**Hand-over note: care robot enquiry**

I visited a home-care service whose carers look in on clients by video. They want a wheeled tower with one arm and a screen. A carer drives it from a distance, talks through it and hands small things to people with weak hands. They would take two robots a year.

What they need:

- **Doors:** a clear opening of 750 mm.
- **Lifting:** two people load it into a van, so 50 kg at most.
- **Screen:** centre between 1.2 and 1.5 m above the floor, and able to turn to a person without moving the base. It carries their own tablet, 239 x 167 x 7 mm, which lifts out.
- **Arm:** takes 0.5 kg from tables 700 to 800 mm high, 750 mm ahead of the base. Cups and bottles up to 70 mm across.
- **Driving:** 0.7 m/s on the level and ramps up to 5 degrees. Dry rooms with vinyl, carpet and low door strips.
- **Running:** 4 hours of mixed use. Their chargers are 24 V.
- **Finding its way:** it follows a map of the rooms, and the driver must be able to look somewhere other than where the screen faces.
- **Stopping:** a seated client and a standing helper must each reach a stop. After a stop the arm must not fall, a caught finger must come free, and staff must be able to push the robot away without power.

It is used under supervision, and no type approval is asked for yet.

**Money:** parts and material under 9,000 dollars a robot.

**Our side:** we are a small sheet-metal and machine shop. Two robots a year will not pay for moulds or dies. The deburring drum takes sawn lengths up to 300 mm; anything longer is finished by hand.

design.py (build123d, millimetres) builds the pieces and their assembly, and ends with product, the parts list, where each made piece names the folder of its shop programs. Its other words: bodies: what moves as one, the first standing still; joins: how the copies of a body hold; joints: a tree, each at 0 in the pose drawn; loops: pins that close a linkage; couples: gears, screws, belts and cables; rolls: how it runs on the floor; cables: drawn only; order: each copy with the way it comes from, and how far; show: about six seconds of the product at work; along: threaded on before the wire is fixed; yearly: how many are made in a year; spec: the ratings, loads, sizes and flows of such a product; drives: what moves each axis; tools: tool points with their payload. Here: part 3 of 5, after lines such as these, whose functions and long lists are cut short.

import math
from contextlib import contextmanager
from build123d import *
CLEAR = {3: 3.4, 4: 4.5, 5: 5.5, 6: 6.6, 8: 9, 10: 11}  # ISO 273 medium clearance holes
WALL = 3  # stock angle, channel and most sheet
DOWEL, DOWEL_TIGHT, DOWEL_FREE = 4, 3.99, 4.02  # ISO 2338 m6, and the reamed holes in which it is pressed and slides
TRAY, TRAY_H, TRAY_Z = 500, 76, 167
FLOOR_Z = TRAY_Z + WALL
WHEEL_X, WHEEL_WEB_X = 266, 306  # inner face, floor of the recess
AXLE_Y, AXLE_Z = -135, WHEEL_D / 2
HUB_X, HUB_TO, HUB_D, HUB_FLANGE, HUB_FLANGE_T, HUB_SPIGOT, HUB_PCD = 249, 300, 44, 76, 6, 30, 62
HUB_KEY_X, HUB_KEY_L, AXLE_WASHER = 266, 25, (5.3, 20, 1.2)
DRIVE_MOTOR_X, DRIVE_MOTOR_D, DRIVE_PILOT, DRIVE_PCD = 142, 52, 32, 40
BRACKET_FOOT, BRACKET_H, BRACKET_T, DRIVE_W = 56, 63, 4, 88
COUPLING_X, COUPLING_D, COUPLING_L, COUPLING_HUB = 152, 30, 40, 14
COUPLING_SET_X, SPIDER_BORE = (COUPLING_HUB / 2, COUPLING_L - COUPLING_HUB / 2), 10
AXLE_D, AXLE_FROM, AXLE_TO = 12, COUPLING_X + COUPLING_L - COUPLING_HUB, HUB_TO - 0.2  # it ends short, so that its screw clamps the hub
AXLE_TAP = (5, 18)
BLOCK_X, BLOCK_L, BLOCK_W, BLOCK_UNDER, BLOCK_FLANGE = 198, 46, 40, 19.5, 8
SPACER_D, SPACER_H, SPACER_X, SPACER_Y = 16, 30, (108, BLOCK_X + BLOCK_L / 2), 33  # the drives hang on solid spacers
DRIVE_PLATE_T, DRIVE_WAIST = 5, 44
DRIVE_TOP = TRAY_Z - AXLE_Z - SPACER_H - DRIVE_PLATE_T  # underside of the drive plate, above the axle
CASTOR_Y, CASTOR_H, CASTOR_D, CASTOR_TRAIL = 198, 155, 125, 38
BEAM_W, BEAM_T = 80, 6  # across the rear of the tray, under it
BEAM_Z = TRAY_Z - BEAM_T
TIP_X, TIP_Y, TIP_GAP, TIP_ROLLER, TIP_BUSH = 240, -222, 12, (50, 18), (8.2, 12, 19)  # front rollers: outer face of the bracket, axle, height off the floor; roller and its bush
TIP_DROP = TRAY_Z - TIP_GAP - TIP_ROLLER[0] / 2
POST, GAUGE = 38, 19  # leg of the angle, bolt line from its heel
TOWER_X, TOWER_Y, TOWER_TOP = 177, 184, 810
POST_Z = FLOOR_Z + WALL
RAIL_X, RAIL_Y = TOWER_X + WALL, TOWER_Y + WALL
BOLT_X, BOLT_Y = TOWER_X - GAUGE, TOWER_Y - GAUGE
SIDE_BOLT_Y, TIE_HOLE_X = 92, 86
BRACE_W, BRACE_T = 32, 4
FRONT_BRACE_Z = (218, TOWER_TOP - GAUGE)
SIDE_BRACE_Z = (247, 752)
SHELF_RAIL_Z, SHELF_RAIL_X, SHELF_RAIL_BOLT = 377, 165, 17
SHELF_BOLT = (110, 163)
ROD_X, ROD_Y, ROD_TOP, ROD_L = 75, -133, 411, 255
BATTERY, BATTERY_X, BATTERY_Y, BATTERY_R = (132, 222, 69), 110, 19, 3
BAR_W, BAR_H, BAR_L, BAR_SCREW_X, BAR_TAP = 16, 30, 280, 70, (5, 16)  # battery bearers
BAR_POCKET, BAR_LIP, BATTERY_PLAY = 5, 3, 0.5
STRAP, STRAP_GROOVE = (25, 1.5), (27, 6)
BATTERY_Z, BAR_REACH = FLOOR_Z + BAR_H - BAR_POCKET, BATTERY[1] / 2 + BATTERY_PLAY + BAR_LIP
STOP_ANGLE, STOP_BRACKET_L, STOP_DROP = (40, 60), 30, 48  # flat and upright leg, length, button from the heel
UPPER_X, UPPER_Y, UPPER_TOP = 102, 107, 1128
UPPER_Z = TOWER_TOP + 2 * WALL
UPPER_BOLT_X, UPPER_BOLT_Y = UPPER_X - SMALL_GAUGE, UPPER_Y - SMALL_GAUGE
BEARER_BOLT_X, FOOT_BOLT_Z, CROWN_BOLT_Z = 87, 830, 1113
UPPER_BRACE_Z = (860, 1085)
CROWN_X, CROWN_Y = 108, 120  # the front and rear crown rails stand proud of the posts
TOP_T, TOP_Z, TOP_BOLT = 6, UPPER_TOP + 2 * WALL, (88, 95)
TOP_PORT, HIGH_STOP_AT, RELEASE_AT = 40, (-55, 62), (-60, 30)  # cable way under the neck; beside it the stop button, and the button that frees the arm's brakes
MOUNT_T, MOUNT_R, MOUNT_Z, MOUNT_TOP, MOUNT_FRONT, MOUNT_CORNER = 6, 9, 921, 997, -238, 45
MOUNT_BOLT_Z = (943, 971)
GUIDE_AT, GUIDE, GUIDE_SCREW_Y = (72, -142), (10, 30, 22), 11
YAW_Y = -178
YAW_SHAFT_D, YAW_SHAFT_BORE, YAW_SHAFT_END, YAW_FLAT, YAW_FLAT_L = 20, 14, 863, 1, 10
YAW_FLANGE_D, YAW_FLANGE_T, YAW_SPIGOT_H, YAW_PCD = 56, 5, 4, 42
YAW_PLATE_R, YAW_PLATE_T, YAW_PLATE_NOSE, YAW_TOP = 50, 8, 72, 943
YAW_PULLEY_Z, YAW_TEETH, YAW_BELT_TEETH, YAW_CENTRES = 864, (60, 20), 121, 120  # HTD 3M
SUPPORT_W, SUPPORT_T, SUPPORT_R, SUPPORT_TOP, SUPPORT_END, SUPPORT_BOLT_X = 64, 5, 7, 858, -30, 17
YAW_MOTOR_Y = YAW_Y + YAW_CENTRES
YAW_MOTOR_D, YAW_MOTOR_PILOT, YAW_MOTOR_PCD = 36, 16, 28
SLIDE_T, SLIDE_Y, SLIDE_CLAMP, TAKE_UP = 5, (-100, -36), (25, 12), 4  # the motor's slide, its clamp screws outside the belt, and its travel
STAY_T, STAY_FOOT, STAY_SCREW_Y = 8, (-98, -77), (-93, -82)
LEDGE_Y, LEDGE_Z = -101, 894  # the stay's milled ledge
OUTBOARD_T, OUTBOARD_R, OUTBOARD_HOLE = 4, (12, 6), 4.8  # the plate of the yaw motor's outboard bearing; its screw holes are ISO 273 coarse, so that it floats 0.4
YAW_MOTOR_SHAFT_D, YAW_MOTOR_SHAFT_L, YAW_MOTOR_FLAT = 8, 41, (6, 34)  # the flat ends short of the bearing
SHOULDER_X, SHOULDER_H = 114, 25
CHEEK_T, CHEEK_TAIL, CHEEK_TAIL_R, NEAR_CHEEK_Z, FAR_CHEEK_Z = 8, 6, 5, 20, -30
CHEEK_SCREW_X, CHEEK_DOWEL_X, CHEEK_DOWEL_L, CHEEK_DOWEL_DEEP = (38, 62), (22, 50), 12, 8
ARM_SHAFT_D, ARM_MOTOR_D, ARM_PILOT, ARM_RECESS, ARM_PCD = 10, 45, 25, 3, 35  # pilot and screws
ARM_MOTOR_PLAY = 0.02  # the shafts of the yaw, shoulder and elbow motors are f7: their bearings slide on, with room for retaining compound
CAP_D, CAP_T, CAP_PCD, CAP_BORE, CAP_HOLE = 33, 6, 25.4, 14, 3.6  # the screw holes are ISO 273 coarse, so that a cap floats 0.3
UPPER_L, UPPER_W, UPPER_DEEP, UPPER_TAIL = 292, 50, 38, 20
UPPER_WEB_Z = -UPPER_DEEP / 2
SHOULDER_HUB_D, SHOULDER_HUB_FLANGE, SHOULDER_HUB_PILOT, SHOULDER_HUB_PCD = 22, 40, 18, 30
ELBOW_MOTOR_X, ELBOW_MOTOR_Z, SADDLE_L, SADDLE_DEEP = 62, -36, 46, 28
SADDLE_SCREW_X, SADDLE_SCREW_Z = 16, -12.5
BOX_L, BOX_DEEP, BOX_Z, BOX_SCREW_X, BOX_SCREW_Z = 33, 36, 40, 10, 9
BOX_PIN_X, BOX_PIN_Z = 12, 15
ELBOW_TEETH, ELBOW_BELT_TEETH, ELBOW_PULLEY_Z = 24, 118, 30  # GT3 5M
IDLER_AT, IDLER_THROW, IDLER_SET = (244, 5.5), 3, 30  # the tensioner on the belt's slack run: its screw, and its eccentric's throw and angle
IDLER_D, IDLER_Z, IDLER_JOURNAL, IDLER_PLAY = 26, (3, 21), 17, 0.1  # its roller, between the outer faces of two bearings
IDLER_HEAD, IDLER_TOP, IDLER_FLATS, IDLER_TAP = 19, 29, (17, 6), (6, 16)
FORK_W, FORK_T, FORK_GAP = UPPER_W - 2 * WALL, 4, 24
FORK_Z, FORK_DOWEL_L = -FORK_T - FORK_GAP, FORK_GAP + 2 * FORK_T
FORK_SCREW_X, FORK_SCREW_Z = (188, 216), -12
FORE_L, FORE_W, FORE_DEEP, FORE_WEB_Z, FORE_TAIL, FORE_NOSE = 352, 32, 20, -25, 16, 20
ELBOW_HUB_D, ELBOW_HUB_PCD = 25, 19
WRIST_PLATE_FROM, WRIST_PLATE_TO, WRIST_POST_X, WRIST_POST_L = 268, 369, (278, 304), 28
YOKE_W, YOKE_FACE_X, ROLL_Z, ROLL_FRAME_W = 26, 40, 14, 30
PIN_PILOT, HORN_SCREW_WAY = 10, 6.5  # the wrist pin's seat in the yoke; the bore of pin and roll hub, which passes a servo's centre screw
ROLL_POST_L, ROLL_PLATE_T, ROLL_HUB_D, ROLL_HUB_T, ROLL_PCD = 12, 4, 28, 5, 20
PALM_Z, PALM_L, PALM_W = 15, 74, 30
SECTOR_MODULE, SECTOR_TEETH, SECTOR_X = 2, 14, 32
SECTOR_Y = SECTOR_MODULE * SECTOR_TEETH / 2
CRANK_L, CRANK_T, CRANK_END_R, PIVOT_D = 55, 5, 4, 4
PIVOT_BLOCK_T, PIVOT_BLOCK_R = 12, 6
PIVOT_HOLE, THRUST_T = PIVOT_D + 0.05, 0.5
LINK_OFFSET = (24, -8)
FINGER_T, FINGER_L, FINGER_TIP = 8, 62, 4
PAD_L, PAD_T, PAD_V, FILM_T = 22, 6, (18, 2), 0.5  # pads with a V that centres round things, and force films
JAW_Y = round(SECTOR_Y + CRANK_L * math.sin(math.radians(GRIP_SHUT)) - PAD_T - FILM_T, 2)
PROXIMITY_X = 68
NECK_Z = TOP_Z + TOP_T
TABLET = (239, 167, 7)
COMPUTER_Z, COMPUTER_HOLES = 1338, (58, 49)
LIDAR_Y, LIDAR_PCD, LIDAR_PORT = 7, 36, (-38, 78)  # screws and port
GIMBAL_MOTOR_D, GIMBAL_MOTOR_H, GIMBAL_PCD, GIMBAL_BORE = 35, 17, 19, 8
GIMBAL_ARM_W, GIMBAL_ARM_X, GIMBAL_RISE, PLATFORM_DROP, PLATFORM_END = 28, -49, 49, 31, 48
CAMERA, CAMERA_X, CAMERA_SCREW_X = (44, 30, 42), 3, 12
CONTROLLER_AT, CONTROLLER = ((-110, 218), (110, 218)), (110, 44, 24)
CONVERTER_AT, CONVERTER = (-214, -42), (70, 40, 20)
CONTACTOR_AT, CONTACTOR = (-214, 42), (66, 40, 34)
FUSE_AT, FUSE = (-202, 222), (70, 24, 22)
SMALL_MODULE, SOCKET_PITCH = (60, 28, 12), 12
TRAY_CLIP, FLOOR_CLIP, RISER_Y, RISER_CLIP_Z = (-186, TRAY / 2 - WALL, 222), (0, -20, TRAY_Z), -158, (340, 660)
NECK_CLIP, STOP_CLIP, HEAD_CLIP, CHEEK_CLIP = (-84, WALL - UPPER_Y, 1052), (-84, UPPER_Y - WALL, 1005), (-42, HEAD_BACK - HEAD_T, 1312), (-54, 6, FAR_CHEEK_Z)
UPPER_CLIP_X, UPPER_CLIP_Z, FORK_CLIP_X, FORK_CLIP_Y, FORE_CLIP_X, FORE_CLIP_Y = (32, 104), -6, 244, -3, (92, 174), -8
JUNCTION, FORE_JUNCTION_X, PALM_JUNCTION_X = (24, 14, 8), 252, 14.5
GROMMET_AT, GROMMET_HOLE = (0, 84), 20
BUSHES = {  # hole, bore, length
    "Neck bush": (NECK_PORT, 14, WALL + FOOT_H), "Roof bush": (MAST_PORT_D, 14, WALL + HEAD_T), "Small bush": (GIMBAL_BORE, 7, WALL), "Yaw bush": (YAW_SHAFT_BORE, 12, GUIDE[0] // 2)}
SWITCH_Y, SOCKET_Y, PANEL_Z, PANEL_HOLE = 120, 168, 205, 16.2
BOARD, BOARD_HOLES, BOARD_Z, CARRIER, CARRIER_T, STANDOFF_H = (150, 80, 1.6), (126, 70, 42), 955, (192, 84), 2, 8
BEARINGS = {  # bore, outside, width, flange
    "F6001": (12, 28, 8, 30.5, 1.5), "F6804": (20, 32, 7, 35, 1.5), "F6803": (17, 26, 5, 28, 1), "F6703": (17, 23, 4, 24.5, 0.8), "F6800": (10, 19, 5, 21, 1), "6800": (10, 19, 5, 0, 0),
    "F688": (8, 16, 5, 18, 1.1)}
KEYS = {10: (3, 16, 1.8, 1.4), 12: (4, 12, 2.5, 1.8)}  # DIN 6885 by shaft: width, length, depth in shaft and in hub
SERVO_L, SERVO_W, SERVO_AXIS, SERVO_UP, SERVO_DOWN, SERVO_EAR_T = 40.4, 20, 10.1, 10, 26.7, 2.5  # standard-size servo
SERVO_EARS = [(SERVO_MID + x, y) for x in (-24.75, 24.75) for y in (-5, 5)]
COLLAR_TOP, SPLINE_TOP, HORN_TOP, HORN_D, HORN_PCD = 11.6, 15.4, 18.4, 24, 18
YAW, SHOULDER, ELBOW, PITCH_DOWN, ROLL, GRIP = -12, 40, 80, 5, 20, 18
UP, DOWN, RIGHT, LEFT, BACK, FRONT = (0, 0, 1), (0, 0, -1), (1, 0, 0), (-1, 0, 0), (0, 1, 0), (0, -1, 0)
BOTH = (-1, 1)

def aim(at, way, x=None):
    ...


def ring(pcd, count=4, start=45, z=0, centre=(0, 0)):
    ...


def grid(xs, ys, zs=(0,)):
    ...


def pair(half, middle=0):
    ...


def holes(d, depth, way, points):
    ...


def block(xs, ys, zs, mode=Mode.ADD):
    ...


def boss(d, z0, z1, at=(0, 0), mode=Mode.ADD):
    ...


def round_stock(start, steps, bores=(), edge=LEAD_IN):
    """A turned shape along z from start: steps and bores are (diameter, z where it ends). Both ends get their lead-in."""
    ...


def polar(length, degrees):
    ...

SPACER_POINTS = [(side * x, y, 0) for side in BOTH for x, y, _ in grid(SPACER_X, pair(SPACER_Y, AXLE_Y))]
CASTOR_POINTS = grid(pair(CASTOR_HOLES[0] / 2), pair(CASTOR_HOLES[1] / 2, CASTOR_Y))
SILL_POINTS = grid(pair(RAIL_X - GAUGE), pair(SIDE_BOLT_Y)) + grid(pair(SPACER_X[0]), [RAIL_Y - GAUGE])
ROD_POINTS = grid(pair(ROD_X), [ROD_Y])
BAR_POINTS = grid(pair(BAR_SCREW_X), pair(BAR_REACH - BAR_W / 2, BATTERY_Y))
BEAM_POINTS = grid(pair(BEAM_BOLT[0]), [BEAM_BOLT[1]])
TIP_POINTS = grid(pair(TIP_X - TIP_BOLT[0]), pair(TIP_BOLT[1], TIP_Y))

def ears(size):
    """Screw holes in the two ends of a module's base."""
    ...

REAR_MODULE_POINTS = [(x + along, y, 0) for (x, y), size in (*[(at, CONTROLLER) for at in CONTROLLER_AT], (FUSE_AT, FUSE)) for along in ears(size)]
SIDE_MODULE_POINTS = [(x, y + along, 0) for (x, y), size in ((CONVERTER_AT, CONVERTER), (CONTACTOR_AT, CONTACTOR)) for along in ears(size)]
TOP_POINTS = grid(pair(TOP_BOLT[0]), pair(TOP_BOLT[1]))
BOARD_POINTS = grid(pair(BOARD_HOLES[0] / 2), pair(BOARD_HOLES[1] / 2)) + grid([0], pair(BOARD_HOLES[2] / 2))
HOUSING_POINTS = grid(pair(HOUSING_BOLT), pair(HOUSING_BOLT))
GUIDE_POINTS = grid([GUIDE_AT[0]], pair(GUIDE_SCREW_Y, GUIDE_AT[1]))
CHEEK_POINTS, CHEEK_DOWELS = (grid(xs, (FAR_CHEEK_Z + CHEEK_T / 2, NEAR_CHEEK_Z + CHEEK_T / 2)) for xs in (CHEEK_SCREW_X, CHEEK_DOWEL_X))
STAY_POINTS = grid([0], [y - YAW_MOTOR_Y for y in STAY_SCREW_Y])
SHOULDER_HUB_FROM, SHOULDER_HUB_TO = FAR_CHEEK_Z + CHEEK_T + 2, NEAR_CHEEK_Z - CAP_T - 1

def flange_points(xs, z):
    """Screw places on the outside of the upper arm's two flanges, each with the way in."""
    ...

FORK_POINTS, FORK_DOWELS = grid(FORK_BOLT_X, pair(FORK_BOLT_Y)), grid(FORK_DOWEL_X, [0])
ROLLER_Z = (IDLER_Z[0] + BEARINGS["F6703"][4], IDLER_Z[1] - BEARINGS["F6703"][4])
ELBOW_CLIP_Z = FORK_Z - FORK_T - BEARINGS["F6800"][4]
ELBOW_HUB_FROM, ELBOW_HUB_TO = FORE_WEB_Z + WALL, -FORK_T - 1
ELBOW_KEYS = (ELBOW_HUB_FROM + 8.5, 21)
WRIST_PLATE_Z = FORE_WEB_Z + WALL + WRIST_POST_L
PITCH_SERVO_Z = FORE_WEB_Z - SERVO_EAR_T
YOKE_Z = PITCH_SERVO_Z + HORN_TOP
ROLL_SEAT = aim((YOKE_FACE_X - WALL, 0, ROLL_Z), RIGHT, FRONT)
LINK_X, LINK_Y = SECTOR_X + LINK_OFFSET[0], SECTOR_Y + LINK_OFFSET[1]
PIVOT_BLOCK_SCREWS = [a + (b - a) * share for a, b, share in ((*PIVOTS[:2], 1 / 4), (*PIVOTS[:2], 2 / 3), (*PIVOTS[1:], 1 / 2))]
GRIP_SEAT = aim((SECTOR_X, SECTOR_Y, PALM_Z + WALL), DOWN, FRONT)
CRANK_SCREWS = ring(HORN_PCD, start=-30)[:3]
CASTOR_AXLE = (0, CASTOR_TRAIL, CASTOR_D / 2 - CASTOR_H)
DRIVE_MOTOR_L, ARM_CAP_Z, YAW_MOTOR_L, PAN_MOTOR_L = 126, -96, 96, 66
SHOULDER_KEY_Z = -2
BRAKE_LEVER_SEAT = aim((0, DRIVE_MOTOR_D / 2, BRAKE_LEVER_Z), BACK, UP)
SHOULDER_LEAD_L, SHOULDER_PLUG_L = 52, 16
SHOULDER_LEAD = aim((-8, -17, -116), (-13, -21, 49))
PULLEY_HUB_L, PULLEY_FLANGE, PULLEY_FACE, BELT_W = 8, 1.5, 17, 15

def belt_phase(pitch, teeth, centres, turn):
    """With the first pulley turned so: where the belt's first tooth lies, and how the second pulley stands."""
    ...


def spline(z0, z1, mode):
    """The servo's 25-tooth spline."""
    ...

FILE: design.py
ROLL_PLATE_Z = SERVO_EAR_T + ROLL_POST_L
ROLL_SEAT_Z = ROLL_PLATE_Z + ROLL_PLATE_T + BEARINGS["F6800"][4]
ROLL_FACE = ROLL_SEAT_Z + 1.5 + ROLL_HUB_T
ROLL_HUB_TAPS = (3, ROLL_HUB_T, DOWN, ring(ROLL_PCD, z=ROLL_FACE))
ROLL_SCREW_Z = SPLINE_TOP + 5


def make_roll_hub():
    with BuildPart() as hub:
        add(round_stock(COLLAR_TOP + 0.5, [(ARM_SHAFT_D, ROLL_SEAT_Z), (12.5, ROLL_FACE - ROLL_HUB_T), (ROLL_HUB_D, ROLL_FACE)], [(CLEAR[3], ROLL_SCREW_Z), (HORN_SCREW_WAY, ROLL_FACE)], 0.3))
        spline(COLLAR_TOP, SPLINE_TOP, Mode.SUBTRACT)
        holes(*ROLL_HUB_TAPS)
    return hub.part


def make_force_sensor():
    with BuildPart() as film:
        block(pair(PAD_L / 2), pair(FINGER_T / 2), (0, FILM_T))
    return film.part


def make_proximity_sensor():
    with BuildPart() as sensor:
        block(pair(4), pair(13), (0, 2))
        block(pair(4), pair(5.5), (0, 7))
        holes(CLEAR[3], 2, UP, grid([0], pair(9)))
        holes(3, 1, LEFT, grid([4], pair(2.5), [4]))  # emitter and receiver
    return sensor.part


def make_tablet():
    wide, high, thick = TABLET
    with BuildPart() as tablet:
        block(pair(wide / 2), (-thick, 0), (0, high))
        fillet(tablet.edges().filter_by(Axis.Y), 3)
        block(pair(wide / 2 - 10), (-thick, 0.2 - thick), (10, high - 10), Mode.SUBTRACT)  # the display
    return tablet.part


GIMBAL_BASE_TAPS = (3, 4, UP, ring(GIMBAL_PCD))
GIMBAL_BELL_TAPS = (3, 4, DOWN, ring(GIMBAL_PCD, z=GIMBAL_MOTOR_H))


def make_gimbal_stator():
    with BuildPart() as stator:
        add(round_stock(0, [(GIMBAL_MOTOR_D, 5), (26, 11)], [(GIMBAL_BORE, 11)]))
        holes(*GIMBAL_BASE_TAPS)
    return stator.part


def make_gimbal_rotor():
    with BuildPart() as bell:
        add(round_stock(5.1, [(GIMBAL_MOTOR_D, GIMBAL_MOTOR_H)], [(26.2, 11.1), (GIMBAL_BORE, GIMBAL_MOTOR_H)]))
        holes(*GIMBAL_BELL_TAPS)
    return bell.part


CAMERA_TAPS = (3, 6, UP, grid(pair(CAMERA_SCREW_X), [0]))


def make_camera():
    wide, deep, high = CAMERA
    with BuildPart() as camera:
        block(pair(wide / 2), pair(deep / 2), (0, high))
        fillet(camera.edges().filter_by(Axis.Y), 3)
        with Locations(aim((0, -deep / 2, PLATFORM_DROP - WALL), FRONT)):
            add(round_stock(0, [(22, 4), (18, 13)], [(0, 11), (13, 13)]))  # lens
        holes(*CAMERA_TAPS)
    return camera.part


LIDAR_TAPS = (3, 6, UP, ring(LIDAR_PCD))


def make_lidar_base():
    with BuildPart() as base:
        add(round_stock(0, [(51, 22), (20, 40)]))
        holes(*LIDAR_TAPS)
    return base.part


def make_lidar_head():
    with BuildPart() as head:
        boss(66, 22.2, 62)
        chamfer(head.edges().filter_by(GeomType.CIRCLE), 3)
        holes(20.2, 18, UP, [(0, 0, 22.2)])
        for turn in (-62, -116):  # sender and receiver
            holes(14, 5, -polar(1, turn), [polar(33, turn) + Vector(0, 0, 42)])
        with Locations(Rot(0, 0, -62) * Pos(29.5, 0, 42)):  # a rib crosses the first window
            Box(5, 16, 1.5)
    return head.part


TERMINAL_X, TERMINAL_Z = 35, 40


def make_battery():
    wide, long, high = BATTERY
    with BuildPart() as battery:
        block(pair(wide / 2), pair(long / 2), (0, high))
        fillet(battery.edges().filter_by(Axis.Z), BATTERY_R)
        for x in pair(TERMINAL_X):  # terminals under their boots
            block(pair(7, x), (long / 2, long / 2 + 8), pair(6, TERMINAL_Z))
    return battery.part


def make_strap():
    """Drawn tight round a battery and both bearers; origin: the battery's."""
    wide, thick = STRAP
    half = [(BAR_REACH, FLOOR_Z + STRAP_GROOVE[1] - BATTERY_Z), (BAR_REACH, BAR_POCKET), (BATTERY[1] / 2, BATTERY[2])]
    with BuildPart() as strap:
        with BuildSketch(Plane.YZ):
            inside = Polygon(*half, *[(-y, z) for y, z in half[::-1]], align=None)
            offset(amount=thick)
            add(inside, mode=Mode.SUBTRACT)
        extrude(amount=wide / 2, both=True)
    return strap.part


def make_junction():
    """Its foot is stuck on at z = 0; the leads plug in from all sides."""
    long, wide, high = JUNCTION
    with BuildPart() as junction:
        block(pair(long / 2), pair(wide / 2), (0, high))
        fillet(junction.edges().filter_by(Axis.Z), 1.5)
    return junction.part


def socket(size, k, row=0):
    return k * (size[0] - 18) / 3, size[1] / 2 - 6 - row * SOCKET_PITCH, size[2]


def make_module(size, screw, ribs=0, rows=1):
    """A cased module on a base with two ears; rows of three keyed sockets open upward, from its +y side. One without them has leads at its ends."""
    long, wide, high = size
    with BuildPart() as module:
        block(pair(long / 2), pair(wide / 2), (0, 2))
        block(pair(long / 2 - 9), pair(wide / 2), (0, high))
        if ribs:
            with Locations((0, -6.5, high)):
                with GridLocations((long - 22) / ribs, 0, ribs, 1):
                    Box(3, wide - 13, high / 2, mode=Mode.SUBTRACT)
        if rows:
            with Locations(*[socket(size, k, row) for k in (-1, 0, 1) for row in range(rows)]):
                Box(9, 7, 10, mode=Mode.SUBTRACT)
        holes(CLEAR[screw], 2, UP, grid(ears(size), [0]))
    return module.part


def make_computer():
    with BuildPart() as computer:
        with BuildSketch():
            with Locations((10, 0)):
                RectangleRounded(85, 56, 3)
            with GridLocations(*COMPUTER_HOLES, 2, 2):
                Circle(2.75 / 2, mode=Mode.SUBTRACT)  # for M2.5
        extrude(amount=1.6)
        block((-18, -2), pair(8), (0, 9))  # processor under its heat sink
        for y in (-18, 0, 18):  # USB and network sockets
            block((35, 52), pair(7, y), (0, 14))
        block((-24, 24), (21.5, 26.5), (0, 10))  # pin header
    return computer.part


def make_panel_unit(collar, rise, deep):
    """The fixed part of a 16 mm panel switch or socket; the panel's face lies on z = 0."""
    with BuildPart() as unit:
        add(round_stock(-deep, [(15, -10), (16, 0), (collar, rise)]))
        holes(12.2, 9, DOWN, [(0, 0, rise)])
        block(pair(4), pair(0.3), (-deep - 6, -deep))  # tabs
    return unit.part

def make_stop_head():
    with BuildPart() as head:
        boss(30, 13, 27)
        fillet(head.edges().group_by(Axis.Z)[-1], 7)
        boss(12, 0, 13)
    return head.part


def make_release_cap():
    """It lies below its collar, so that only a finger works it."""
    return round_stock(-1, [(12, 4)])


def make_switch_knob():
    with BuildPart() as knob:
        boss(12, -4, 5)
        boss(20, 5, 9)
        block(pair(3), pair(10), (9, 19))
    return knob.part


# ---------------------------------------------------------------- putting it together

PLACES, BODIES, JOINS, ORDER = {}, {"frame": []}, [], []
BENCHES = [ORDER]
AXES = {}  # joint: a frame whose z is its axis
NAMED = {}  # copies that the product refers to


def plain(vector):
    return [round(c, 4) + 0.0 for c in vector]


def step(copies, way=None, travel=40, **more):
    BENCHES[-1].append({"put": list(copies), **({"from": way, "travel": travel} if way else {}), **more})
    return copies


@contextmanager
def aside(name, way=None, travel=60, **more):
    """What is put inside this block is built on the bench first, and goes in as one."""
    BENCHES.append([])
    yield
    steps = BENCHES.pop()
    BENCHES[-1].append({"group": name, "steps": steps})
    step([f"@{name}"], way, travel, **more)


def join(a, b, how):
    JOINS.append([a, b, how])


class Frame:
    """Coordinates on one of the bodies. Every way is given in the frame's own axes."""

    def __init__(self, body, place=Location()):
        self.body, self.place = body, place

    def __mul__(self, move):
        return Frame(self.body, self.place * move)

    def on(self, body):
        return Frame(body, self.place)

    def point(self, at=(0, 0, 0)):
        return plain((self.place * Pos(at)).position)

    def way(self, direction=UP):
        return plain((self.place * Pos(direction)).position - self.place.position)

    def copy(self, name):
        PLACES.setdefault(name, []).append(self.place)
        label = f"{name}-{len(PLACES[name])}"
        BODIES.setdefault(self.body, []).append(label)
        return label

    def put(self, name, way=None, travel=40):
        return step([self.copy(name)], way and self.way(way), travel)[0]

    def several(self, name, points, way, travel=20):
        return step([(self * aim(p, way)).copy(name) for p in points], self.way(way), travel)

    def screws(self, d, length, points, way, kind="Button screw", travel=0):
        """The heads seat on the points and the shanks point along way. Every screw without a lock nut is set with medium thread locker."""
        return self.several(f"{kind} M{d}x{length}", points, -Vector(way), travel or length + 2)

    def bolts(self, d, length, points, way, grip, travel=0, rise=0, out=None):
        """Screws with lock nuts. Inside a tower the nuts come from its middle, and before that from so much higher, or from out."""
        self.screws(d, length, points, way, travel=travel)
        nuts = [(self * aim(Vector(p) + Vector(way) * grip, way)).copy(f"Lock nut M{d}") for p in points]
        if rise or out:
            step(nuts, path=[self.way(Vector(way) * 55), *(out or [[0, 0, rise]])])
        else:
            step(nuts, self.way(way), length - grip + 1)

    def set_screw(self, d, length, z, tip):
        """In a hub along z, from its +x side, with its tip at that radius."""
        return self.screws(d, length, [(tip + length, 0, z)], LEFT, "Set screw")[0]

    def pulley_screws(self, length, tips):
        for turn, tip in zip((0, 90), tips):
            (self * Rot(0, 0, turn)).set_screw(4, length, PULLEY_HUB_L / 2, tip)

    def key(self, shaft, z, name=None):
        return (self * aim((shaft / 2 - KEYS[shaft][2], 0, z), RIGHT, UP)).put(name or f"Key {KEYS[shaft][0]} mm", UP, 8)

    def circlip(self, shaft, z, way, travel=10):
        return (self * aim((0, 0, z), way)).put(f"Circlip {shaft}", UP, travel)

    def shim(self, z, way, travel=40):
        return (self * Pos(0, 0, z)).put("Shim", way, travel)  # each is picked from 0.8 to 1.2 to leave 0.1 of end play

    def dowels(self, length, points, way, host):
        """They are pressed in from that way until their inner ends stand on the points."""
        for dowel in self.several(f"Dowel {DOWEL}x{length}", points, way, length + 2):
            join(dowel, host, "press")

    def clip(self, name, at, way, along, host, travel=12):
        join((self * aim(at, way, along)).put(name, UP, travel), host, "glue")

    def bush(self, name, at, way, host):
        join((self * aim(at, way)).put(name, UP, BUSHES[name][2] + 3), host, "press")

    def bearing(self, kind, z, way, housing, turning, path=None):
        """Pressed into the housing from that way; returns its inner ring, which belongs to the turning body."""
        seat = self * aim((0, 0, z), way) * Pos(0, 0, BEARINGS[kind][4] - BEARINGS[kind][2])
        rings = [seat.copy(f"{kind} outer ring"), seat.on(turning).copy(f"{kind} inner ring")]
        outer, inner = step(rings, path=path) if path else step(rings, seat.way(), 12)
        join(outer, housing, "press")  # a light press, with retaining compound
        return inner

    def unit(self, name, output, *more, way=None, travel=40, **words):
        """A bought motor or switch: its case here, and its moving part, given as (frame, name)."""
        parts = step([self.copy(name), *[frame.copy(part) for frame, part in (output, *more)]], way and self.way(way), travel, **words)
        NAMED[output[0].body] = parts[:2]
        return parts


def fit(shaft, *rings):
    for inner in rings:
        join(inner, shaft, "press")  # a light push fit; shoulders, circlips and shims hold the rings endwise


def bond(shaft, *rings):
    """A gear motor's shaft can't be backed for a press: its rings slide on, and a medium-strength retaining compound keeps them from creeping. A puller frees them."""
    for inner in rings:
        join(inner, shaft, "glue")


def lifted(points, z):
    return [(x, y, z) for x, y, *_ in points]


def slanted(low, high, outward):
    """Place of a diagonal between two bolts."""
    return aim((Vector(low) + Vector(high)) / 2, outward, Vector(high) - Vector(low))


def brace_bolts(frame, d, length, ends, behind):
    for end, rise in zip(ends, (90, -60)):
        frame.bolts(d, length, [Vector(end) - Vector(0, BRACE_T)], BACK, BRACE_T + behind, rise=rise)


WORLD = Frame("frame")
HALVES = (WORLD, WORLD * Rot(0, 0, 180))
FLIP = Rot(0, 180, 0)


def lower_tower():
    sides = [half * Rot(0, 0, 90) for half in HALVES]

    def ring_bolts(z, xs, rise):
        for half, side in zip(HALVES, sides):
            half.bolts(6, 16, grid(xs, [-RAIL_Y], [z]), BACK, 2 * WALL, rise=rise)
            side.bolts(6, 16, grid(pair(BOLT_Y), [-RAIL_X], [z]), BACK, 2 * WALL, rise=rise)

    (WORLD * Pos(0, -RAIL_Y, FLOOR_Z)).put("Sill")
    for side in sides:
        (side * Pos(0, -RAIL_X, FLOOR_Z)).put("Side rail", UP)
    (HALVES[1] * Pos(0, -RAIL_Y, FLOOR_Z)).put("Sill", UP)
    for half in HALVES:
        (half * aim((TOWER_X, -TOWER_Y, POST_Z), LEFT, UP)).put("Foot post", RIGHT)
        (half * aim((-TOWER_X, -TOWER_Y, POST_Z), BACK, UP)).put("Head post", RIGHT)
    ring_bolts(FLOOR_Z + GAUGE, pair(BOLT_X), 0)
    with aside("shelf", list(UP), TOWER_TOP - SHELF_RAIL_Z + 10):
        (WORLD * Pos(0, 0, SHELF_RAIL_Z + WALL)).put("Shelf")
        for half in HALVES:
            (half * Pos(0, WALL - TOWER_Y, SHELF_RAIL_Z)).put("Shelf rail", FRONT)
        WORLD.bolts(5, 16, grid(pair(SHELF_BOLT[0]), pair(SHELF_BOLT[1]), [SHELF_RAIL_Z + 2 * WALL]), DOWN, 2 * WALL)
    for half, side in zip(HALVES, sides):
        half.bolts(6, 16, grid(pair(BOLT_X), [-TOWER_Y], [SHELF_RAIL_Z + SHELF_RAIL_BOLT]), BACK, 2 * WALL, rise=40)
        (half * Pos(0, -RAIL_Y, TOWER_TOP) * FLIP).put("Cross rail", DOWN, 50)
        (side * Pos(0, -RAIL_X, TOWER_TOP) * FLIP).put("Side rail", DOWN, 50)
    ring_bolts(TOWER_TOP - GAUGE, [BOLT_X], -40)
    for half, side in zip(HALVES, sides):
        low, high = (BOLT_X, -RAIL_Y, FRONT_BRACE_Z[0]), (-BOLT_X, -RAIL_Y, FRONT_BRACE_Z[1])
        (half * aim(low, BACK)).put("Diagonal spacer", DOWN)
        (half * slanted(low, high, FRONT)).put("Front diagonal", UP)
        brace_bolts(half, 6, 20, (low, high), 2 * WALL)
        ends = [(x, -TOWER_X, z) for x, z in zip(pair(BOLT_Y), SIDE_BRACE_Z)]
        (side * slanted(*ends, FRONT)).put("Side diagonal", UP)
        brace_bolts(side, 6, 16, ends, WALL)
    bracket = WORLD * aim((-RAIL_X - WALL, -SIDE_BOLT_Y, TOWER_TOP + WALL), DOWN, BACK)  # on the left side, behind the arm's sweep, where a seated user reaches it
    bracket.put("Stop bracket", DOWN)
    bracket.bolts(6, 16, [(0, WALL + GAUGE, 0)], UP, 2 * WALL, out=[[-80, 0, 0]])
    panel_button("low stop", bracket * aim((0, 0, STOP_DROP), FRONT, RIGHT), WALL)


ROD_NUT = 8.4


def base():
    tray = (WORLD * Pos(0, 0, TRAY_Z)).put("Tray")
    join((WORLD * Pos(*GROMMET_AT, FLOOR_Z)).put("Grommet", UP), tray, "snap")
    WORLD.clip("Wide cable clip", FLOOR_CLIP, DOWN, BACK, tray)
    (WORLD * Pos(0, 0, BEAM_Z)).put("Castor beam", DOWN)
    WORLD.bolts(6, 20, lifted(BEAM_POINTS, BEAM_Z), UP, BEAM_T + WALL)
    modules = [("Wheel controller", at, 0) for at in CONTROLLER_AT] + [("Fuse holder", FUSE_AT, 180), ("Servo converter", CONVERTER_AT, 90), ("Contactor", CONTACTOR_AT, 90)]
    for name, at, turn in modules:
        seat = WORLD * Pos(*at, FLOOR_Z) * Rot(0, 0, turn)
        AXES[seat.put(name, UP, 90)] = seat
    WORLD.bolts(4, 12, lifted(SIDE_MODULE_POINTS, FLOOR_Z + 2), DOWN, 2 + WALL)
    WORLD.bolts(4, 20, lifted(REAR_MODULE_POINTS, FLOOR_Z + 2), DOWN, 2 + WALL + BEAM_T)
    WORLD.clip("Wide cable clip", TRAY_CLIP, FRONT, RIGHT, tray)
    switch, inlet = (WORLD * aim((-TRAY / 2, y, PANEL_Z), LEFT, UP) for y in (SWITCH_Y, SOCKET_Y))
    switch.unit("Main switch", (switch.on("main switch"), "Main switch knob"), way=UP)
    inlet.put("Charging socket", UP)
    for panel in (switch, inlet):
        panel.several("Panel nut", [(0, 0, -WALL)], DOWN, 32)
    AXES["main switch"] = switch
    WORLD.several("Rod", lifted(ROD_POINTS, ROD_TOP), UP, 30)
    WORLD.several("Nut M10", lifted(ROD_POINTS, FLOOR_Z), UP, ROD_L)
    WORLD.several("Nut M10", lifted(ROD_POINTS, TRAY_Z), DOWN)
    WORLD.several("Nut M10", lifted(ROD_POINTS, SHELF_RAIL_Z + WALL - ROD_NUT), UP, 45)
    for turn in (0, 180):
        (WORLD * Pos(0, BATTERY_Y, FLOOR_Z) * Rot(0, 0, turn) * Pos(0, BAR_W / 2 - BAR_REACH, 0)).put("Battery bearer", UP, 90)
    WORLD.screws(5, 16, lifted(BAR_POINTS, TRAY_Z), UP)
    with aside("lower tower", list(UP), ROD_L):
        lower_tower()
    WORLD.several("Nut M10", lifted(ROD_POINTS, SHELF_RAIL_Z + 2 * WALL), UP, 32)
    for k, (x, y, length, under) in enumerate(((-55, 0, 16, TRAY_Z), (55, 0, 16, TRAY_Z), (0, 50, 25, BEAM_Z))):  # over the sills, then up inside the tray's wall
        WORLD.bolts(6, length, lifted(SILL_POINTS[2 * k:2 * k + 2], under), UP, POST_Z - under, out=[[x, y, 0], [0, 0, TOWER_TOP]])
    castor = WORLD * Pos(0, CASTOR_Y, CASTOR_H)
    wheel = castor.on("castor wheel") * aim(CASTOR_AXLE, RIGHT)
    castor.put("Castor spacer", DOWN)
    castor.unit("Castor plate", (castor.on("castor swivel"), "Castor fork"), (wheel, "Castor wheel"), way=DOWN)
    AXES["castor swivel"], AXES["castor wheel"] = castor, wheel
    for length, points, top in ((35, CASTOR_POINTS[::2], POST_Z), (30, CASTOR_POINTS[1::2], FLOOR_Z)):
        WORLD.bolts(8, length, lifted(points, top), DOWN, top - CASTOR_H + 3, travel=130)
    for name, turn in (("left wheel", 0), ("right wheel", 180)):
        wheel_drive(name, turn)
    for name, side in (("left front roller", 1), ("right front roller", -1)):  # they catch the robot when it tips forward
        with aside(name, list(DOWN)):
            bracket = WORLD * Pos(side * TIP_X, TIP_Y, TRAY_Z) * Rot(0, 0, 90 - 90 * side)
            bracket.put("Roller bracket")
            roller = AXES[name] = bracket * aim((-SUPPORT_T, 0, -TIP_DROP), LEFT, UP)
            roller.unit("Front roller bush", (roller.on(name), "Front roller"), way=UP)
            roller.bolts(8, 35, [(0, 0, -SUPPORT_T)], UP, SUPPORT_T + TIP_BUSH[2])
    WORLD.bolts(6, 20, lifted(TIP_POINTS, FLOOR_Z), DOWN, WALL + SUPPORT_T, travel=130)
    for x in pair(BATTERY_X):  # each goes in through the side, over the rail
        pocket = WORLD * Pos(x, BATTERY_Y, BATTERY_Z)
        (battery,) = step([pocket.copy("Battery")], path=[[0, 0, 52], [TRAY - x, 0, 0]])
        (strap,) = step([pocket.copy("Battery strap")], in_place="threaded")
        for held in (battery, "Battery bearer-1", "Battery bearer-2"):
            join(strap, held, "tie")
    for z in RISER_CLIP_Z:
        WORLD.clip("Wide cable clip", (WALL - TOWER_X, RISER_Y, z), RIGHT, UP, "Head post-1", 40)


def panel_button(name, panel, thick, kind="Stop button"):
    panel.unit(kind, (panel.on(name), f"{kind} head"), way=UP, travel=45)
    panel.several("Panel nut", [(0, 0, -thick)], DOWN, 32)
    AXES[name] = panel


def wheel_drive(name, turn):
    """In the drive's frame x runs outward along the axle."""
    drive = WORLD * Pos(0, AXLE_Y, AXLE_Z) * Rot(0, 0, turn)
    fixed = AXES[name] = drive * aim((0, 0, 0), RIGHT, DOWN)
    shaft, face, top = fixed.on(name), DRIVE_MOTOR_X + BRACKET_T, DRIVE_TOP + DRIVE_PLATE_T
    key_top = AXLE_D / 2 - KEYS[AXLE_D][2] + KEYS[AXLE_D][0]
    with aside(f"{name} drive", list(DOWN)):
        (drive * Pos(0, 0, DRIVE_TOP)).put("Drive plate")
        drive.several("Drive spacer", grid(SPACER_X, pair(SPACER_Y), [top]), UP)
        with aside(f"{name} motor", list(DOWN)):
            (drive * aim((face, 0, DRIVE_TOP), LEFT, BACK)).put("Motor bracket")
            motor = fixed * Pos(0, 0, DRIVE_MOTOR_X)
            case = motor * Rot(0, 0, turn)  # both brake levers face the rear
            lever = AXES[f"{name} brake lever"] = case.on(f"{name} brake lever") * BRAKE_LEVER_SEAT
            NAMED[lever.body] = case.unit("Drive motor", (motor.on(name), "Drive motor shaft"), (lever, "Brake lever"), way=DOWN, travel=90)[::2]
            fixed.screws(5, 12, ring(DRIVE_PCD, z=face), DOWN)
            shaft.key(AXLE_D, COUPLING_X + COUPLING_SET_X[0])
            (shaft * Pos(0, 0, COUPLING_X)).put("Coupling", UP)
        drive.screws(6, 20, grid([SPACER_X[0]], pair(SPACER_Y), [DRIVE_TOP - BRACKET_T]), UP)
        with aside(f"{name} axle", drive.way(RIGHT), 90):
            axle = shaft.put("Axle")
            shaft.key(AXLE_D, HUB_KEY_X, "Hub key")
            shaft.put("Wheel hub", UP, 55)
            shaft.several("Axle washer", [(0, 0, HUB_TO)], UP)
            shaft.screws(AXLE_TAP[0], 16, [(0, 0, HUB_TO + AXLE_WASHER[2])], DOWN)
            NAMED[f"{name} tyre"] = shaft.put("Wheel", UP, 50)  # it covers the end screw
            shaft.screws(6, 16, ring(HUB_PCD, z=WHEEL_WEB_X - HUB_FLANGE_T), UP)
            with aside(f"{name} bearings", drive.way(LEFT), 75):
                housing = (drive * Pos(SPACER_X[1], 0, 0)).put("Bearing block")
                fit(axle, *[fixed.bearing("F6001", z, way, housing, name) for z, way in ((BLOCK_X, DOWN), (BLOCK_X + BLOCK_L, UP))])
            shaft.circlip(AXLE_D, BLOCK_X - BEARINGS["F6001"][4], DOWN, 30)
            shaft.key(AXLE_D, COUPLING_X + COUPLING_SET_X[1])
        drive.screws(6, 25, grid([SPACER_X[1]], pair(SPACER_Y), [DRIVE_TOP - BLOCK_FLANGE]), UP)
        for z in COUPLING_SET_X:
            shaft.set_screw(4, 6, COUPLING_X + z, key_top)
    mine = [p for p in SPACER_POINTS if p[0] * drive.way(RIGHT)[0] > 0]
    WORLD.screws(6, 16, lifted(mine[:1], POST_Z), DOWN, travel=130)  # this one passes through the sill too
    WORLD.screws(6, 16, lifted(mine[1:], FLOOR_Z), DOWN, travel=130)


SHELF = WORLD * Pos(0, YAW_Y, MOUNT_Z)
BOARD_FRAME = WORLD * aim((0, WALL - UPPER_Y, BOARD_Z), BACK, LEFT)


def standoffs(sheet, host, points, name="Clinch standoff"):
    for standoff in step([(sheet * Pos(p)).copy(name) for p in points], sheet.way(DOWN), 12):
        join(standoff, host, "press")


def upper_tower():
    sides = [half * Rot(0, 0, 90) for half in HALVES]
    for side in sides:
        (side * Pos(0, -UPPER_X - WALL, TOWER_TOP)).put("Bearer", UP)
    WORLD.bolts(5, 16, grid(pair(BEARER_BOLT_X), pair(RAIL_Y - GAUGE), [TOWER_TOP + WALL]), DOWN, 2 * WALL, rise=-20)
    for half, name in zip(HALVES, ("Front cross angle", "Rear cross angle")):
        (half * Pos(0, -UPPER_Y - WALL, TOWER_TOP + WALL)).put(name, UP)
        (half * aim((UPPER_X, -UPPER_Y, UPPER_Z), LEFT, UP)).put("Upper head post", RIGHT)
        (half * aim((-UPPER_X, -UPPER_Y, UPPER_Z), BACK, UP)).put("Upper foot post", RIGHT)
    for half, side in zip(HALVES, sides):
        half.bolts(5, 16, grid(pair(UPPER_BOLT_X), [-UPPER_Y - WALL], [FOOT_BOLT_Z]), BACK, 2 * WALL)
        side.bolts(5, 16, grid(pair(UPPER_BOLT_Y), [-UPPER_X - WALL], [FOOT_BOLT_Z]), BACK, 2 * WALL)
    for side in sides:
        ends = [(x, -UPPER_X, z) for x, z in zip(pair(-UPPER_BOLT_Y), UPPER_BRACE_Z)]
        (side * slanted(*ends, FRONT)).put("Upper diagonal", UP)
        brace_bolts(side, 5, 16, ends, WALL)
    yaw_motor()
    with aside("controller", list(UP), UPPER_TOP - MOUNT_Z + 20):
        standoffs(BOARD_FRAME, BOARD_FRAME.put("Board carrier"), BOARD_POINTS)
        (BOARD_FRAME * Pos(0, 0, STANDOFF_H)).put("Control board", UP)
        BOARD_FRAME.screws(3, 6, lifted(BOARD_POINTS, STANDOFF_H + BOARD[2]), DOWN)
    with aside("arm shelf", list(FRONT)):
        SHELF.put("Arm shelf")
        with aside("yaw housing", list(DOWN), 20):
            NAMED["upper yaw ring"] = SHELF.bearing("F6804", MOUNT_T, UP, SHELF.put("Yaw housing"), "turret")
        SHELF.screws(4, 16, lifted(HOUSING_POINTS, MOUNT_T), DOWN)
        guide = (WORLD * Pos(*GUIDE_AT, MOUNT_Z)).put("Cable guide", DOWN)
        for side in BOTH:
            WORLD.bush("Yaw bush", (GUIDE_AT[0] + side * GUIDE[0] / 2, GUIDE_AT[1], MOUNT_Z - GUIDE[2] / 2), (side, 0, 0), guide)
        WORLD.screws(4, 16, lifted(GUIDE_POINTS, MOUNT_Z + MOUNT_T), DOWN)
    WORLD.bolts(5, 20, grid(pair(UPPER_BOLT_X), [-UPPER_Y - MOUNT_T], MOUNT_BOLT_Z), BACK, MOUNT_T + WALL + CARRIER_T)
    WORLD.clip("Wide cable clip", NECK_CLIP, BACK, UP, "Upper foot post-1", 35)
    WORLD.clip("Cable clip", STOP_CLIP, FRONT, UP, "Upper head post-2", 35)
    with aside("crown", list(UP)):
        (WORLD * Pos(0, 0, TOP_Z)).put("Top plate")
        for side in sides:
            (side * Pos(0, -UPPER_X - WALL, TOP_Z) * FLIP).put("Crown side rail", UP)
        for half in HALVES:
            (half * Pos(0, -CROWN_Y, UPPER_TOP + WALL) * FLIP).put("Crown cross rail", FRONT)
        WORLD.bolts(5, 20, lifted(TOP_POINTS, NECK_Z), DOWN, TOP_T + 2 * WALL)
        WORLD.bolts(5, 16, grid(pair(TOP_BOLT[0]), [0], [NECK_Z]), DOWN, TOP_T + WALL)
        panel_button("high stop", WORLD * Pos(*HIGH_STOP_AT, NECK_Z), TOP_T)  # it is struck from above, from any side
        panel_button("arm release", WORLD * Pos(*RELEASE_AT, NECK_Z), TOP_T, "Release button")  # one hand holds it down while the other lifts the arm
    for side in sides:
        side.bolts(5, 16, grid(pair(UPPER_BOLT_Y), [-UPPER_X - WALL], [CROWN_BOLT_Z]), BACK, 2 * WALL, rise=-60)


TURRET = AXES["yaw"] = Frame("turret", Pos(0, YAW_Y, YAW_TOP) * Rot(0, 0, YAW - 90))
CHEEKS = AXES["shoulder"] = TURRET * Pos(SHOULDER_X, 0, SHOULDER_H) * Rot(-90, 0, 0)
UPPER = CHEEKS.on("upper arm") * Rot(0, 0, SHOULDER)
FORE = AXES["elbow"] = UPPER.on("forearm") * Pos(UPPER_L, 0, 0) * Rot(0, 0, -ELBOW)
WRIST = AXES["wrist pitch"] = FORE.on("wrist") * Pos(FORE_L, 0, 0) * Rot(0, 0, PITCH_DOWN)
HAND = WRIST.on("hand") * Pos(YOKE_FACE_X + ROLL_FACE, 0, ROLL_Z) * Rot(90 + ROLL, 0, 0)
YAW_BELT = (3, YAW_TEETH, YAW_CENTRES, YAW - 180)
ELBOW_BELT = (5, (ELBOW_TEETH, ELBOW_TEETH), UPPER_L - ELBOW_MOTOR_X, -ELBOW - 180)
IDLER_CENTRE = Vector(IDLER_AT) + polar(IDLER_THROW, IDLER_SET)
ELBOW_IDLERS = [(UPPER_L - IDLER_CENTRE.X, -IDLER_CENTRE.Y, IDLER_D)]
YAW_HUBS, ELBOW_PULLEY_HUB = (32, 16), 28
BELT_MID = PULLEY_HUB_L + PULLEY_FLANGE + PULLEY_FACE / 2
ARM_KEY_TOP = ARM_SHAFT_D / 2 - KEYS[ARM_SHAFT_D][2] + KEYS[ARM_SHAFT_D][0]
CRANK_TOP = PALM_Z + WALL + SERVO_EAR_T - HORN_TOP
PIVOT_Z = PALM_Z - PIVOT_BLOCK_T


def servo(name, case, output, way, travel, kind="Servo"):
    AXES[name] = case
    case.unit(kind, (output, f"{kind} output"), way=way, travel=travel)


def horn_screw(output, travel=0):
    output.screws(3, 8, [(0, 0, HORN_TOP - 1)], DOWN, travel=travel)


def horn(output):
    output.put("Servo horn", UP, 20)
    horn_screw(output)


def bearing_cap(name, face, turning):
    """A cap with its bearing goes onto the shaft ahead of its plate; the face's z points away from that plate. It has no spigot, so that it finds its place on the shaft."""
    with aside(f"{name} cap", face.way(DOWN), 12):
        return face.bearing("6800", CAP_T, UP, face.put("Bearing cap"), turning)


def cap_screws(face, host_top):
    """They go in last, when the plate is fast."""
    face.screws(3, 12 if host_top > WALL else 8, ring(CAP_PCD, start=0, z=-host_top), UP)


def gripper():
    palm = HAND.put("Palm", RIGHT)
    HAND.screws(3, 8, [(WALL, y, z) for y, z, _ in ring(ROLL_PCD)], LEFT)
    top, under = PALM_Z + WALL, CRANK_TOP - CRANK_T
    (HAND * aim((PROXIMITY_X, 0, PALM_Z), DOWN, RIGHT)).put("Proximity sensor", UP)
    HAND.screws(3, 5, grid([PROXIMITY_X], pair(9), [PALM_Z - 2]), UP)
    (HAND * Pos(0, 0, PIVOT_Z)).put("Pivot block", DOWN, 20)
    HAND.screws(3, 10, lifted(PIVOT_BLOCK_SCREWS, top), DOWN, "Countersunk screw")
    case = HAND * GRIP_SEAT * Pos(0, 0, -SERVO_EAR_T)
    output = HAND.on("drive crank") * Pos(SECTOR_X, SECTOR_Y, top + SERVO_EAR_T) * Rot(0, 0, GRIP + 15) * Rot(180, 0, 0)
    servo("grip", case, output, DOWN, 25, "Slim servo")
    case.screws(3, 6, lifted(SERVO_EARS, 0), UP)
    horn(output)
    HAND.clip("Junction", (PALM_JUNCTION_X, 0, top), UP, BACK, palm)

    def pivot(frame):
        (frame * Pos(0, 0, PIVOT_Z - THRUST_T)).put("Thrust washer", DOWN, 10)

    for side, name, crank_name in ((1, "drive", "Drive crank"), (-1, "idler", "Idler crank")):
        turn, flip = Rot(0, 0, side * GRIP), Rot(90 - 90 * side, 0, 0)
        root, link_root = HAND * Pos(SECTOR_X, side * SECTOR_Y, 0), HAND * Pos(LINK_X, side * LINK_Y, 0)
        finger = root.on(f"{name} finger") * Pos(polar(CRANK_L, side * GRIP))
        knuckle = finger * Pos(LINK_OFFSET[0], side * LINK_OFFSET[1], 0)
        AXES.update({f"{name} crank": root, f"{name} link": link_root, f"{name} finger": finger, f"{name} knuckle": knuckle})
        posts = [link_root] if side > 0 else [link_root, root]
        for post in posts:
            pivot(post)
        crank = root.on(f"{name} crank") * turn
        (crank * Pos(0, 0, under if side > 0 else CRANK_TOP) * flip).put(crank_name, (0, 0, -side))
        if side > 0:
            crank.screws(3, 8, lifted(CRANK_SCREWS, under), UP)
        (link_root.on(f"{name} link") * turn * Pos(0, 0, under)).put("Finger link", DOWN)
        with aside(f"{name} finger", HAND.way(RIGHT)):
            middle = finger * Pos(0, 0, PIVOT_Z + FINGER_T / 2) * flip
            jaw = middle * aim((FINGER_L - PAD_L / 2, -JAW_Y, 0), FRONT, RIGHT)
            stack = [middle.put("Finger"), jaw.put("Force sensor", UP, 5), (jaw * Pos(0, 0, FILM_T)).put("Grip pad", UP, 5)]
            join(*stack[:2], "glue")
            join(*stack[1:], "glue")
            for eye in (finger, knuckle):
                pivot(eye)
        for eye in (*posts, finger, knuckle):
            (eye * aim((0, 0, PIVOT_Z), DOWN)).put("Pivot screw", UP, 16)


def wrist(pitch_output, cap):
    """Both bearings are pressed on the bench, so that no servo takes the force: the roll bearing on a tube between the standoffs, the pitch bearing with the horn on the anvil."""
    pitch_output.put("Servo horn")
    WRIST.put("Wrist yoke", UP)
    pin = WRIST.put("Wrist pin", UP)
    WRIST.screws(3, 10, ring(HORN_PCD, z=YOKE_Z + WALL + 3), DOWN)
    case, output = WRIST * ROLL_SEAT * Pos(0, 0, WALL), HAND * aim((-ROLL_FACE, 0, 0), RIGHT, BACK)
    servo("wrist roll", case, output, UP, 25, "Slim servo")
    with aside("roll bearing", case.way(UP), 20):
        inner = case.bearing("F6800", ROLL_PLATE_Z + ROLL_PLATE_T, UP, (case * Pos(0, 0, ROLL_PLATE_Z)).put("Roll plate"), "hand")
        case.several("Standoff M3x12", lifted(SERVO_EARS, ROLL_PLATE_Z), DOWN)
        case.screws(3, 8, lifted(SERVO_EARS, ROLL_PLATE_Z + ROLL_PLATE_T), DOWN)  # the hub's flange covers two of them
        fit(output.put("Roll hub", UP), inner)
    case.screws(3, 10, lifted(SERVO_EARS, -WALL), UP)
    output.screws(3, 10, [(0, 0, ROLL_SCREW_Z)], DOWN)
    fit(pin, bearing_cap("wrist", cap, "wrist"))


def forearm():
    channel = FORE.put("Forearm")
    for x in FORE_CLIP_X:
        FORE.clip("Cable clip", (x, FORE_CLIP_Y, FORE_WEB_Z + WALL), UP, RIGHT, channel, 20)
    FORE.clip("Junction", (FORE_JUNCTION_X, 0, FORE_WEB_Z + WALL), UP, RIGHT, channel, 20)
    FORE.put("Elbow hub", UP)
    FORE.screws(3, 10, ring(ELBOW_HUB_PCD, z=FORE_WEB_Z), UP)
    case = FORE * Pos(FORE_L, 0, PITCH_SERVO_Z)
    output = WRIST * Pos(0, 0, PITCH_SERVO_Z)
    servo("wrist pitch", case, output, DOWN, 25)
    case.screws(3, 6, lifted(SERVO_EARS, 0), UP)
    cap = FORE * aim((FORE_L, 0, WRIST_PLATE_Z), DOWN, RIGHT)
    with aside("wrist", FORE.way(UP), 30):
        wrist(output, cap)
    horn_screw(output, 30)  # through the wrist pin
    FORE.several("Standoff M3x28", grid(WRIST_POST_X, [0], [FORE_WEB_Z + WALL]), UP)
    FORE.screws(3, 8, grid(WRIST_POST_X, [0], [FORE_WEB_Z]), UP)
    (FORE * Pos(0, 0, WRIST_PLATE_Z)).put("Wrist plate", UP, 30)
    FORE.screws(3, 10, grid(WRIST_POST_X, [0], [WRIST_PLATE_Z + WALL]), DOWN, "Countersunk screw")
    cap_screws(cap, WALL)
    gripper()


def fork():
    forearm()
    with aside("elbow shaft", FORE.way(UP), 60):
        shaft = FORE.put("Elbow shaft")
        FORE.key(ARM_SHAFT_D, ELBOW_KEYS[0])
    (FORE * Pos(0, 0, FORK_Z)).put("Elbow spacer", DOWN, 15)
    FORE.shim(ELBOW_HUB_TO, UP, 50)
    for name, z, face, way in (("outer", FORK_Z - FORK_T, FORK_Z - FORK_T, DOWN), ("inner", -FORK_T, 0, UP)):
        with aside(f"{name} fork plate", UPPER.way(way), 50):
            plate = (UPPER * Pos(0, 0, z)).put("Fork plate")
            fit(shaft, (UPPER * Pos(UPPER_L, 0, 0)).bearing("F6800", face, way, plate, "forearm"))
            if name == "outer":
                UPPER.clip("Cable clip", (FORK_CLIP_X, FORK_CLIP_Y, z), DOWN, RIGHT, plate)
    spacer = (UPPER * Pos(0, 0, FORK_Z)).put("Fork block", LEFT, 45)
    UPPER.dowels(FORK_DOWEL_L, lifted(FORK_DOWELS, -FORK_DOWEL_L), UP, spacer)
    UPPER.bolts(4, 40, FORK_POINTS, DOWN, FORK_GAP + 2 * FORK_T)
    FORE.circlip(ARM_SHAFT_D, ELBOW_CLIP_Z, DOWN)
    return shaft


def elbow_idler():
    """It goes in when both shafts stand fast in their bearings, and is turned until the belt has 350 N in each run: the straight run then sounds at 165 Hz."""
    pin = AXES["elbow idler"] = UPPER * Pos(IDLER_CENTRE) * Rot(0, 0, IDLER_SET)
    roller = pin.on("elbow idler")
    with aside("elbow idler", UPPER.way(UP), 45):
        journal = pin.put("Idler eccentric")
        with aside("idler roller", UPPER.way(DOWN), 25):
            shell = roller.put("Idler roller")
            fit(journal, *[roller.bearing("F6703", z, way, shell, "upper arm") for z, way in zip(ROLLER_Z, (DOWN, UP))])
        pin.put("Idler spacer", DOWN, 8)
    screw = (UPPER * aim((*IDLER_AT, -FORK_T), DOWN)).copy(f"Button screw M{IDLER_TAP[0]}x12")
    step([screw], path=[UPPER.way((0, 0, -13)), UPPER.way((0, UPPER_W, 0))])  # it is laid in between the plates, and driven through the outer one

def upper_arm():
    channel = UPPER.put("Upper arm")
    for x in UPPER_CLIP_X:
        clip = (UPPER * aim((x, WALL - UPPER_W / 2, UPPER_CLIP_Z), BACK, RIGHT)).copy("Cable clip")
        join(*step([clip], path=[UPPER.way((0, 5, 0)), UPPER.way((0, 0, UPPER_DEEP))]), channel, "glue")
    hub = UPPER * Rot(0, 0, -90)
    hub.put("Shoulder hub", UP)
    UPPER.screws(4, 8, ring(SHOULDER_HUB_PCD, z=UPPER_WEB_Z), UP)
    seat, belt = UPPER * Pos(ELBOW_MOTOR_X, 0, 0), UPPER * Pos(UPPER_L, 0, ELBOW_PULLEY_Z - BELT_MID) * Rot(0, 0, 180)
    spindle = AXES["elbow pulley"] = seat.on("elbow pulley") * Rot(0, 0, 180 + belt_phase(*ELBOW_BELT)[1])
    with aside("elbow motor", UPPER.way(DOWN), 70):
        face, tail = Pos(0, 0, ELBOW_MOTOR_Z), seat * Pos(0, 0, ARM_CAP_Z)
        (seat * face).put("Motor saddle")
        motor = (seat * face).unit("Elbow motor", (spindle * face, "Elbow motor shaft"), (tail, "Elbow brake"), (tail * Pos(0, 0, -12) * Rot(0, 0, 180), "Elbow encoder"), way=DOWN, travel=80)
        seat.screws(4, 10, ring(ARM_PCD, z=ELBOW_MOTOR_Z + WALL), DOWN)

    def flange_screws(d, length, xs, z, out):
        for points, way in flange_points(xs, z):
            UPPER.screws(d, length, [Vector(p) - Vector(way) * out for p in points], way)

    flange_screws(3, 6, pair(SADDLE_SCREW_X, ELBOW_MOTOR_X), SADDLE_SCREW_Z, WALL)
    with aside("fork", UPPER.way(DOWN), 70):
        shaft = fork()
    flange_screws(4, 12, FORK_SCREW_X, FORK_SCREW_Z, 0)
    FORE.shim(1, UP)
    pulleys = [wheel * aim((0, 0, ELBOW_PULLEY_Z), DOWN, RIGHT) for wheel in (FORE, spindle)]
    for wheel in (FORE, spindle):
        wheel.key(ARM_SHAFT_D, ELBOW_KEYS[1])
    with aside("elbow belt", UPPER.way(UP), 45):  # the belt can't pass the flanges, so both pulleys go on in it
        step([pulley.copy("Elbow pulley") for pulley in pulleys])
        step([belt.copy("Elbow belt")], in_place="wound")  # the pulleys are laid into the endless belt
    for wheel, pulley in zip((FORE, spindle), pulleys):
        pulley.pulley_screws(6, (ARM_KEY_TOP, ARM_SHAFT_D / 2))
        wheel.shim(ELBOW_PULLEY_Z, UP, 12)
    for name, x, turning, journal, fix in (("motor", ELBOW_MOTOR_X, "elbow pulley", motor[1], bond), ("elbow", UPPER_L, "forearm", shaft, fit)):
        box = UPPER * aim((x, 0, BOX_Z), DOWN, RIGHT)
        cap = box * Pos(0, 0, WALL) * Rot(0, 0, SHOULDER)
        fix(journal, bearing_cap(name, cap, turning))
        bracket = box.put("Box bracket", DOWN)
        for points, way in flange_points(pair(BOX_PIN_X, x), BOX_PIN_Z):  # a punch drives them on into the flange to take the box off
            for pin in step([(UPPER * aim(Vector(p) - Vector(way) * WALL, -Vector(way), RIGHT)).copy("Spring pin") for p in points], UPPER.way(-Vector(way)), 10):
                join(pin, channel, "press")
                join(pin, bracket, "press")
        flange_screws(3, 6, pair(BOX_SCREW_X, x), BOX_SCREW_Z, WALL)
        cap_screws(cap, WALL)
    elbow_idler()
    return hub


def arm():
    inside, spindle = FAR_CHEEK_Z + CHEEK_T, UPPER * Rot(0, 0, -90)
    face = CHEEKS * Pos(0, 0, FAR_CHEEK_Z)
    far = face.put("Far cheek")
    inner = CHEEKS.bearing("F6800", inside, UP, far, "upper arm")
    CHEEKS.clip("Cable clip", CHEEK_CLIP, DOWN, RIGHT, far)
    motor = face.unit("Shoulder motor", (spindle * Pos(0, 0, FAR_CHEEK_Z), "Shoulder motor shaft"), (CHEEKS, "Shoulder encoder"), (CHEEKS * SHOULDER_LEAD * Pos(0, 0, SHOULDER_LEAD_L), "Shoulder plug"), way=DOWN, travel=65)
    CHEEKS.screws(4, 16, ring(ARM_PCD, z=inside), DOWN, "Countersunk screw")
    UPPER.shim(SHOULDER_HUB_FROM - 1, UP, 50)
    spindle.key(ARM_SHAFT_D, SHOULDER_KEY_Z, "Shoulder key")
    with aside("upper arm", UPPER.way(UP), 70):
        hub = upper_arm()
    hub.set_screw(4, 4, 0, ARM_KEY_TOP)
    UPPER.shim(SHOULDER_HUB_TO, UP, 20)
    cap = CHEEKS * aim((0, 0, NEAR_CHEEK_Z), DOWN, RIGHT)
    bond(motor[1], inner, bearing_cap("shoulder", cap, "upper arm"))
    (CHEEKS * Pos(0, 0, NEAR_CHEEK_Z)).put("Near cheek", UP, 30)
    under = TURRET * Pos(0, 0, -YAW_PLATE_T)
    with aside("yaw plate", list(DOWN), 30):
        plate = under.put("Yaw plate")
        TURRET.dowels(CHEEK_DOWEL_L, lifted(CHEEK_DOWELS, -CHEEK_DOWEL_L / 2), UP, plate)
        shaft = under.put("Yaw shaft", DOWN)
        fit(shaft, NAMED["upper yaw ring"])
        under.bush("Yaw bush", (0, 0, YAW_SPIGOT_H), UP, shaft)
        TURRET.bush("Yaw bush", (0, 0, YAW_SHAFT_END - YAW_TOP), DOWN, shaft)
        under.screws(4, 12, ring(YAW_PCD, z=-YAW_FLANGE_T), UP, "Countersunk screw")
    under.screws(4, 16, CHEEK_POINTS, UP)
    cap_screws(cap, CHEEK_T)


YAW_SLIDE = WORLD * Pos(0, YAW_MOTOR_Y, SUPPORT_TOP)


def yaw_motor():
    spindle = AXES["yaw pinion"] = YAW_SLIDE.on("yaw pinion") * Rot(0, 0, 90 + belt_phase(*YAW_BELT)[1])
    YAW_SLIDE.put("Yaw motor bracket", UP, 60)
    WORLD.screws(5, 16, grid(pair(SUPPORT_BOLT_X), [-UPPER_Y - WALL - SUPPORT_T], [FOOT_BOLT_Z]), BACK)
    for side in BOTH:  # the nuts come in from the rear, over the sill
        step([(WORLD * aim((side * SUPPORT_BOLT_X, -UPPER_Y, FOOT_BOLT_Z), BACK)).copy("Lock nut M5")], path=[[0, 12, 0], [side * 30, 0, 0], [0, 0, 45], [0, 250, 0]])
    with aside("yaw motor", list(UP), UPPER_TOP - SUPPORT_TOP + YAW_MOTOR_L + 10):
        YAW_SLIDE.put("Yaw slide")
        (WORLD * aim((0, 0, 0), RIGHT, BACK)).put("Yaw stay", BACK)
        WORLD.screws(4, 16, grid([0], STAY_SCREW_Y, [SUPPORT_TOP]), UP, "Countersunk screw")
        _, shaft = YAW_SLIDE.unit("Yaw motor", (spindle, "Yaw motor shaft"), way=DOWN)
        YAW_SLIDE.screws(4, 12, ring(YAW_MOTOR_PCD, z=SLIDE_T), DOWN)
        small = spindle * Pos(0, 0, YAW_PULLEY_Z - SUPPORT_TOP)
        small.put("Yaw motor pulley", UP)
        small.pulley_screws(4, (YAW_MOTOR_SHAFT_D / 2 - 0.5, (YAW_MOTOR_SHAFT_D - ARM_MOTOR_PLAY) / 2))
        ledge = YAW_SLIDE * Pos(0, 0, LEDGE_Z - SUPPORT_TOP)
        with aside("yaw bearing plate", list(UP), 20):  # it finds its place on the shaft, and is screwed down before the belt pulls
            bond(shaft, ledge.bearing("F688", OUTBOARD_T, UP, ledge.put("Yaw bearing plate"), "yaw pinion"))
        ledge.screws(4, 12, lifted(STAY_POINTS, OUTBOARD_T), DOWN)
    belt = WORLD * Pos(0, YAW_Y, YAW_PULLEY_Z + BELT_MID) * Rot(0, 0, 90)
    step([belt.copy("Yaw belt")], in_place="wound")  # it is laid slack over the stay and the small pulley
